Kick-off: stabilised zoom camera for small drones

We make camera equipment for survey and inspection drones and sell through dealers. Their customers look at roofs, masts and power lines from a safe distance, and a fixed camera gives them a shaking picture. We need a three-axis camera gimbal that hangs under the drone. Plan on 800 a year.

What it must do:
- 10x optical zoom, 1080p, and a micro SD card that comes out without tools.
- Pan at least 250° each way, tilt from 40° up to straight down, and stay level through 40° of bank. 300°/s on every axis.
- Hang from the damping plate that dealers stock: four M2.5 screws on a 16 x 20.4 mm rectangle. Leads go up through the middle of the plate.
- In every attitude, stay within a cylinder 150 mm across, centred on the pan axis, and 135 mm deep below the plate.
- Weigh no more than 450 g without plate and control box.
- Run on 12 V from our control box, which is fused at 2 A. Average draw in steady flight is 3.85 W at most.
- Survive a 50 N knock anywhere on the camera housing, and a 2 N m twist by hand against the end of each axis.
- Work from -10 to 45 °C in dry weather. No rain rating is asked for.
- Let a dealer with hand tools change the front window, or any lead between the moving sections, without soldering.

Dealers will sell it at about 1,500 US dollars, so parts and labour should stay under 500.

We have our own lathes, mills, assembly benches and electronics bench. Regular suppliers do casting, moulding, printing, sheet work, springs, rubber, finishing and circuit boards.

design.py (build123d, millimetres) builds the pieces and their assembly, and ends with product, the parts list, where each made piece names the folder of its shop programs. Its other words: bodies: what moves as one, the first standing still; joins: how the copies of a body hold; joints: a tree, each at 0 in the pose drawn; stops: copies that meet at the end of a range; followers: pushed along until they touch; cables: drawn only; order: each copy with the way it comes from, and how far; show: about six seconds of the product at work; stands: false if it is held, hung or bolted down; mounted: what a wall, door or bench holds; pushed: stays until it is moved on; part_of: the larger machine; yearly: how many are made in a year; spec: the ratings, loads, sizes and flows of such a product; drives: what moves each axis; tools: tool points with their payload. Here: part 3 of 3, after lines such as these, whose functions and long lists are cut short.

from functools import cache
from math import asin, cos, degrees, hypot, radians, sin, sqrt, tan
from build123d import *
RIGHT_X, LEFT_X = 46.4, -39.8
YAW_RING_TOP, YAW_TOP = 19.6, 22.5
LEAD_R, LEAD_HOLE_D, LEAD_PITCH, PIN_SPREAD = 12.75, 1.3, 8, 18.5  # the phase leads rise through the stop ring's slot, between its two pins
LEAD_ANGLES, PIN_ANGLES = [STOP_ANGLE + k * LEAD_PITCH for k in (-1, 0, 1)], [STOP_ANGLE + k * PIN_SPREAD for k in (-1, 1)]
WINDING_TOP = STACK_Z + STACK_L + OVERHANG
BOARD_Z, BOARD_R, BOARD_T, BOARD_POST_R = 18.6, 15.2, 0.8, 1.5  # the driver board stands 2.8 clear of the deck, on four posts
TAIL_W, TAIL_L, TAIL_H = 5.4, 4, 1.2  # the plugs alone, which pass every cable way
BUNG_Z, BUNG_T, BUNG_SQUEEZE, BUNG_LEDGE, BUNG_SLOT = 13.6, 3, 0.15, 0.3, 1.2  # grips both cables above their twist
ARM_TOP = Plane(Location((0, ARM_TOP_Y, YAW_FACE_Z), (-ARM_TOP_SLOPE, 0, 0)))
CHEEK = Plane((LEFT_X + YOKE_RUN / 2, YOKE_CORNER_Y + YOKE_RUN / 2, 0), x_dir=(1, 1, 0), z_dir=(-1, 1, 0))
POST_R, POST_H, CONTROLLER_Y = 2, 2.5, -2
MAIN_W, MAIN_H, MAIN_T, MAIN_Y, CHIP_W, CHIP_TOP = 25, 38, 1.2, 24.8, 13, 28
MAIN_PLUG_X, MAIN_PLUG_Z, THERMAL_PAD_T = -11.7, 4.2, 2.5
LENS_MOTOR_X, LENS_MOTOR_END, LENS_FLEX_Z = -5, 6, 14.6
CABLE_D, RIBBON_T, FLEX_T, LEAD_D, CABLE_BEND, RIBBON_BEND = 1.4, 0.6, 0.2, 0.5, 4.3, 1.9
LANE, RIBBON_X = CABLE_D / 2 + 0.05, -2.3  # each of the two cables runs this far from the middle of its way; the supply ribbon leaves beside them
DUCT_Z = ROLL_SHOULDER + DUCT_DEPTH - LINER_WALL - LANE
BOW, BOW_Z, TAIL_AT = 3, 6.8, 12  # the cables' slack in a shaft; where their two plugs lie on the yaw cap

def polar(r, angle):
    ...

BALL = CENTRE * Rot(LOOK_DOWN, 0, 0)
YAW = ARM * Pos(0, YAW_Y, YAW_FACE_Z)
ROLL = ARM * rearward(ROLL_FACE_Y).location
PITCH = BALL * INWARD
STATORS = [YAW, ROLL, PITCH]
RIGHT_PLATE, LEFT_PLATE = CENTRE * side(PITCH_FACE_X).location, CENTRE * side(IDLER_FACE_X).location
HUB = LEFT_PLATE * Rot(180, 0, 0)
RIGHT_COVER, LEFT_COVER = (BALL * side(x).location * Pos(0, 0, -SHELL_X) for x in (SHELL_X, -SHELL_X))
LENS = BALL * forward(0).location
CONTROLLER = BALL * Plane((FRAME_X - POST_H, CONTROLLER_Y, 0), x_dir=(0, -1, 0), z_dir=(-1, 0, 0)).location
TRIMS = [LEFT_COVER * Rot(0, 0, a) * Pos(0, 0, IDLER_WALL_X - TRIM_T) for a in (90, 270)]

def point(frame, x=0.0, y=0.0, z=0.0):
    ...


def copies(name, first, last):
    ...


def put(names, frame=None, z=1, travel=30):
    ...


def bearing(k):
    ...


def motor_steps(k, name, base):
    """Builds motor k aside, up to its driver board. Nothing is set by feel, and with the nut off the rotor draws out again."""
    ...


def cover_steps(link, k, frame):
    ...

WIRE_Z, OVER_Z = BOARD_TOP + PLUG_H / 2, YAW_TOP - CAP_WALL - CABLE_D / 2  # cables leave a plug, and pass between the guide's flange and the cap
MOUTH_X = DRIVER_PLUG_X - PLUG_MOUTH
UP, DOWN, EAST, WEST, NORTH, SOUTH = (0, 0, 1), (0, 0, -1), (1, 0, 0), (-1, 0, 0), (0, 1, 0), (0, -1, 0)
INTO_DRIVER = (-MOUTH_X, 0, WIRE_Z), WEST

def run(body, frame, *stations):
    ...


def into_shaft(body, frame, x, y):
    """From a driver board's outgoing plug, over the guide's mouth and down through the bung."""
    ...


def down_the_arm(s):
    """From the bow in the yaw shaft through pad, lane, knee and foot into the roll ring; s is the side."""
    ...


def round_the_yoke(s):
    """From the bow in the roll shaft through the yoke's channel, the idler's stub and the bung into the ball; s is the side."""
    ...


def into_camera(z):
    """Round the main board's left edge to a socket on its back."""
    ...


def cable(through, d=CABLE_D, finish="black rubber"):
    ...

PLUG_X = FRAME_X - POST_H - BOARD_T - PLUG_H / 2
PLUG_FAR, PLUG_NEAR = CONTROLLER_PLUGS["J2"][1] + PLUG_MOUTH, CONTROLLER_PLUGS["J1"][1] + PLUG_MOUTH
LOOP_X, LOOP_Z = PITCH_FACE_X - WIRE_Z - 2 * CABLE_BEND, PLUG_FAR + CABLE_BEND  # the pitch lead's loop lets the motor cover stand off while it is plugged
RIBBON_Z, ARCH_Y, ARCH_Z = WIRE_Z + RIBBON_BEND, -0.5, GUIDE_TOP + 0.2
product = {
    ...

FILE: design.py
    # Rails: 12 V from the control box through the supply plug, 0.32 A running and 1.3 A at most (three motors at 4 W, camera 0.2 A, logic);
    #   3.3 V, 25 mA, from a regulator on each board. The 2 A fuse and the polarity guard belong to the box. There are no brakes, fans or stop button.
    # Power and serial line, ready-made leads of four cores of AWG 30, 2 A, with a plug at each end: box, yaw driver, roll driver, controller,
    #   then pitch driver and camera board. Each lead is a line of its own between two ports; the box's port has series resistors and ESD diodes.
    # Each motor: three leads, soldered, to the 1 A bridge of the driver board behind it, which also carries its encoder chip. The gyro is on the controller.
    #   Rated torque takes 0.36 A and 2 W, peak 0.5 A and 8 V. A shunt holds the current to these, and a thermistor cuts the bridge at 85 C.
    # The yaw encoder reads one turn: at power-up yaw creeps to a stop at a third of rated torque, counts turns from there, and keeps within 290 degrees.
    # Camera: the image sensor reaches the main board by a stacking connector, the zoom and focus motors by two ribbons.
    # Video: one ready-made lead of fourteen micro-coax of AWG 42, with a plug at each end, from the camera board to the box.
    # The bundles are loose strands. Each joint's twist is taken in a PTFE-lined bore, between a bung and a grip:
    #   at yaw and roll by a bow with 6 of slack where 1.1 is needed, at pitch by the bend into the stub.
    "cables": [
        cable(run("base", YAW, ((-TAIL_AT, 0, YAW_TOP + TAIL_H / 2), EAST), ((RIBBON_X - RIBBON_BEND, 0, RIBBON_Z + RIBBON_BEND), EAST), ((RIBBON_X, 0, RIBBON_Z), DOWN),
                  ((RIBBON_X - RIBBON_BEND, 0, WIRE_Z), WEST), INTO_DRIVER), RIBBON_T),
        cable(into_shaft("base", YAW, LANE, 0) + down_the_arm(1)
              + run("arm", ROLL, ((-2, 10, DUCT_Z + 0.9), (-0.4, -1, 0)), ((CABLE_BEND - MOUTH_X, CABLE_BEND, DUCT_Z + 0.7), (-0.2, -1, -0.1)), INTO_DRIVER), finish="red rubber"),
        cable(into_shaft("arm", ROLL, 0, -LANE) + round_the_yoke(-1) + run("ball", BALL, ((PLUG_X, CONTROLLER_Y, PLUG_NEAR), (0.3, 0, -1))), finish="red rubber"),
        cable(run("ball", BALL, ((PLUG_X, CONTROLLER_Y, PLUG_FAR), UP), ((PLUG_X + CABLE_BEND, CONTROLLER_Y, LOOP_Z), EAST), ((LOOP_X - CABLE_BEND, CONTROLLER_Y, LOOP_Z), EAST),
                  ((LOOP_X, CONTROLLER_Y, PLUG_FAR), DOWN), ((LOOP_X, -2 * CABLE_BEND, -CABLE_BEND), DOWN), ((LOOP_X, -CABLE_BEND, -2 * CABLE_BEND), NORTH),
                  ((LOOP_X, 0, -CABLE_BEND), UP), ((LOOP_X + CABLE_BEND, 0, 0), EAST), ((LOOP_X + 2 * CABLE_BEND, CABLE_BEND, 0), NORTH))
              + run("ball", PITCH, INTO_DRIVER), finish="red rubber"),
        cable(run("ball", BALL, ((PLUG_X, CONTROLLER_Y + PLUG_FAR, 0), NORTH)) + into_camera(-MAIN_PLUG_Z), finish="red rubber"),
        cable(run("base", YAW, ((-LANE, TAIL_AT, YAW_TOP + CABLE_D / 2), SOUTH), ((-LANE, ARCH_Y + CABLE_BEND, ARCH_Z + CABLE_BEND), SOUTH),
                  ((-LANE, ARCH_Y, ARCH_Z), DOWN), ((-LANE, 0, BUNG_Z), DOWN))
              + down_the_arm(-1)
              + run("arm", ROLL, ((0.4, 10, DUCT_Z + 0.9), SOUTH), ((0, LANE + CABLE_BEND, DUCT_Z + 0.9), SOUTH), ((0, LANE, DUCT_Z + 0.9 - CABLE_BEND), DOWN), ((0, LANE, BUNG_Z), DOWN))
              + round_the_yoke(1) + run("ball", BALL, ((PLUG_X - 2, 7, MAIN_PLUG_Z), NORTH)) + into_camera(MAIN_PLUG_Z)),
        *[cable(run("ball", BALL, *[((LENS_MOTOR_X, y, z), NORTH) for y in (LENS_MOTOR_END, MAIN_Y - 2)]), FLEX_T, "#c8862a plastic") for z in (-LENS_FLEX_Z, LENS_FLEX_Z)],
        *[cable(run(body, m, *[((*polar(LEAD_R, a), z), UP) for z in (WINDING_TOP, BOARD_Z)]), LEAD_D, "copper")
          for body, m in zip(("base", "arm", "ball"), STATORS) for a in LEAD_ANGLES],
    ],
    # From the ball upward. Every bore passes the plugs, each link is threaded before it is screwed on, and bungs, covers and caps come last.
    "order": [
        put("Front shell-1"), put(copies("Shell dowel", 1, 2), LENS, -1), put("Window gasket-1", LENS),
        {"group": "window", "steps": [put("Lens bezel-1"), put("Window-1", LENS, -1)]}, put("@window", LENS),
        put("Camera frame-1", LENS, -1, 50), put(copies("Frame screw", 1, 4), LENS, -1, 50),
        put(["Zoom block-1", "Zoom lens-1", *copies("Block insert", 1, 8)], LENS, -1, 50), put(copies("Frame screw", 5, 8), LEFT_COVER),
        put("Camera board-1", LENS, -1), put(copies("Board screw", 1, 4), LENS, -1), put("Thermal pad-1", LENS, -1),
        {"group": "controller", "steps": [put("Controller board-1"), put(copies("Harness plug", 7, 9), CONTROLLER)]},
        put("@controller", CONTROLLER), put(copies("Board screw", 5, 8), CONTROLLER),  # all leads are plugged into the open ball
        put("Rear shell-1", LENS, -1, 50), put(copies("Shell screw", 1, 4), LENS, -1),
        {"group": "pitch motor", "steps": [*motor_steps(3, "pitch", "Stator base-2"), put("Motor cover-1", PITCH), put(copies("Base screw", 1, 4), PITCH)]},
        put("@pitch motor", RIGHT_COVER), put(copies("Cover screw", 1, 3), RIGHT_COVER),

        {"group": "idler side", "steps": [put("Idler cover-1"), put(bearing(7), LEFT_COVER), put("Idler guide-1", LEFT_COVER, -1),
                                          put(copies("Trim weight", 1, len(TRIMS)), LEFT_COVER, -1), put(copies("Trim screw", 1, 4), LEFT_COVER, -1)]},
        put("@idler side", LEFT_COVER), put(copies("Cover screw", 4, 6), LEFT_COVER), put("Cable bung-3", LEFT_COVER),  # power and video leads come out through the bearing and the hub
        {"group": "hub", "steps": [put("Idler hub-1"), put("Thick stop pin-1", HUB), put("Hub liner-1", HUB), put("Idler O-ring-1", HUB)]}, put("@hub", LEFT_COVER),
        {"group": "roll motor", "steps": [*motor_steps(2, "roll", "Roll housing-1"),  # the leads go through the shaft, and lie in the yoke's open channel
                                          put("Yoke-1", ROLL, -1), put(copies("Yoke screw", 1, 4), ROLL, -1)]},
        put("@roll motor", ROLL, 1, 80),
        put("Motor plate-1", RIGHT_PLATE), put(copies("Motor screw", 1, 4), RIGHT_PLATE), put(copies("Plate screw", 1, 2), RIGHT_PLATE), put("Plate cap-1", RIGHT_PLATE),
        put("Idler plate-1", LEFT_PLATE), put(copies("Plate screw", 3, 8), LEFT_PLATE), *cover_steps("Yoke", 2, CHEEK.location), put("Cable bung-2", ROLL),
        {"group": "yaw motor", "steps": [*motor_steps(1, "yaw", "Stator base-1"),  # video and the next power lead go through the knee and the shaft, and lie in the arm
                                         put("Arm-1", YAW, -1), put(copies("Pad screw", 1, 2), YAW, -1)]},
        put("@yaw motor", ROLL, 1, 80), put(copies("Lug screw", 1, 2), ROLL),  # both drivers are plugged in their open cans
        put("Roll ring-1", ROLL), put("Roll cap-1", ROLL), put(copies("Long can screw", 1, 2), ROLL),
        put("Duct liner-1", YAW), *cover_steps("Arm", 1, ARM_TOP.location),
        put("Cable bung-1", YAW), put("Yaw ring-1", YAW),
        {"group": "yaw top", "steps": [put("Yaw cap-1"), put("Cap grommet-1", YAW), put("Inlet grip-1", YAW, -1)]}, put("@yaw top", YAW), put(copies("Can screw", 1, 2), YAW),
        put(["Supply plug-1", "Video plug-1"], YAW),
    ],
    "show": [{"move": {"pitch": 80}, "seconds": 1}, {"move": {"pitch": -45, "yaw": -70}, "seconds": 1.2}, {"move": {"pitch": 20, "roll": 40}, "seconds": 0.8},
             {"move": {"roll": -40}, "seconds": 0.8}, {"move": {"yaw": 270, "roll": 0, "pitch": 35}, "seconds": 1.6}, {"move": {"yaw": 0, "pitch": 0}, "seconds": 1.3}],
    "stands": False,
    "mounted": ["Yaw cap-1", "Stator base-1"],  # the damping plate lies on the cap, and its four screws go into the base's posts
    "part_of": "drone",
    "spec": {"grams": 385, "size": [RIGHT_X - LEFT_X, 108, None], "volts": 12, "watts": 3.85, "mates": [["Stator base-1", "M2.5"]],
             "loads": [*[{"on": "Front shell-1", "newtons": 50, "way": list(push), "at": point(BALL, *place)}
                         for push, place in ((NORTH, (0, -30, -18)), (EAST, (-18, -30, 0)), (DOWN, (0, -18, 30)))],
                       *[{"joint": joint, "newton_metres": 2} for joint in ("yaw", "roll", "pitch")]]},
}
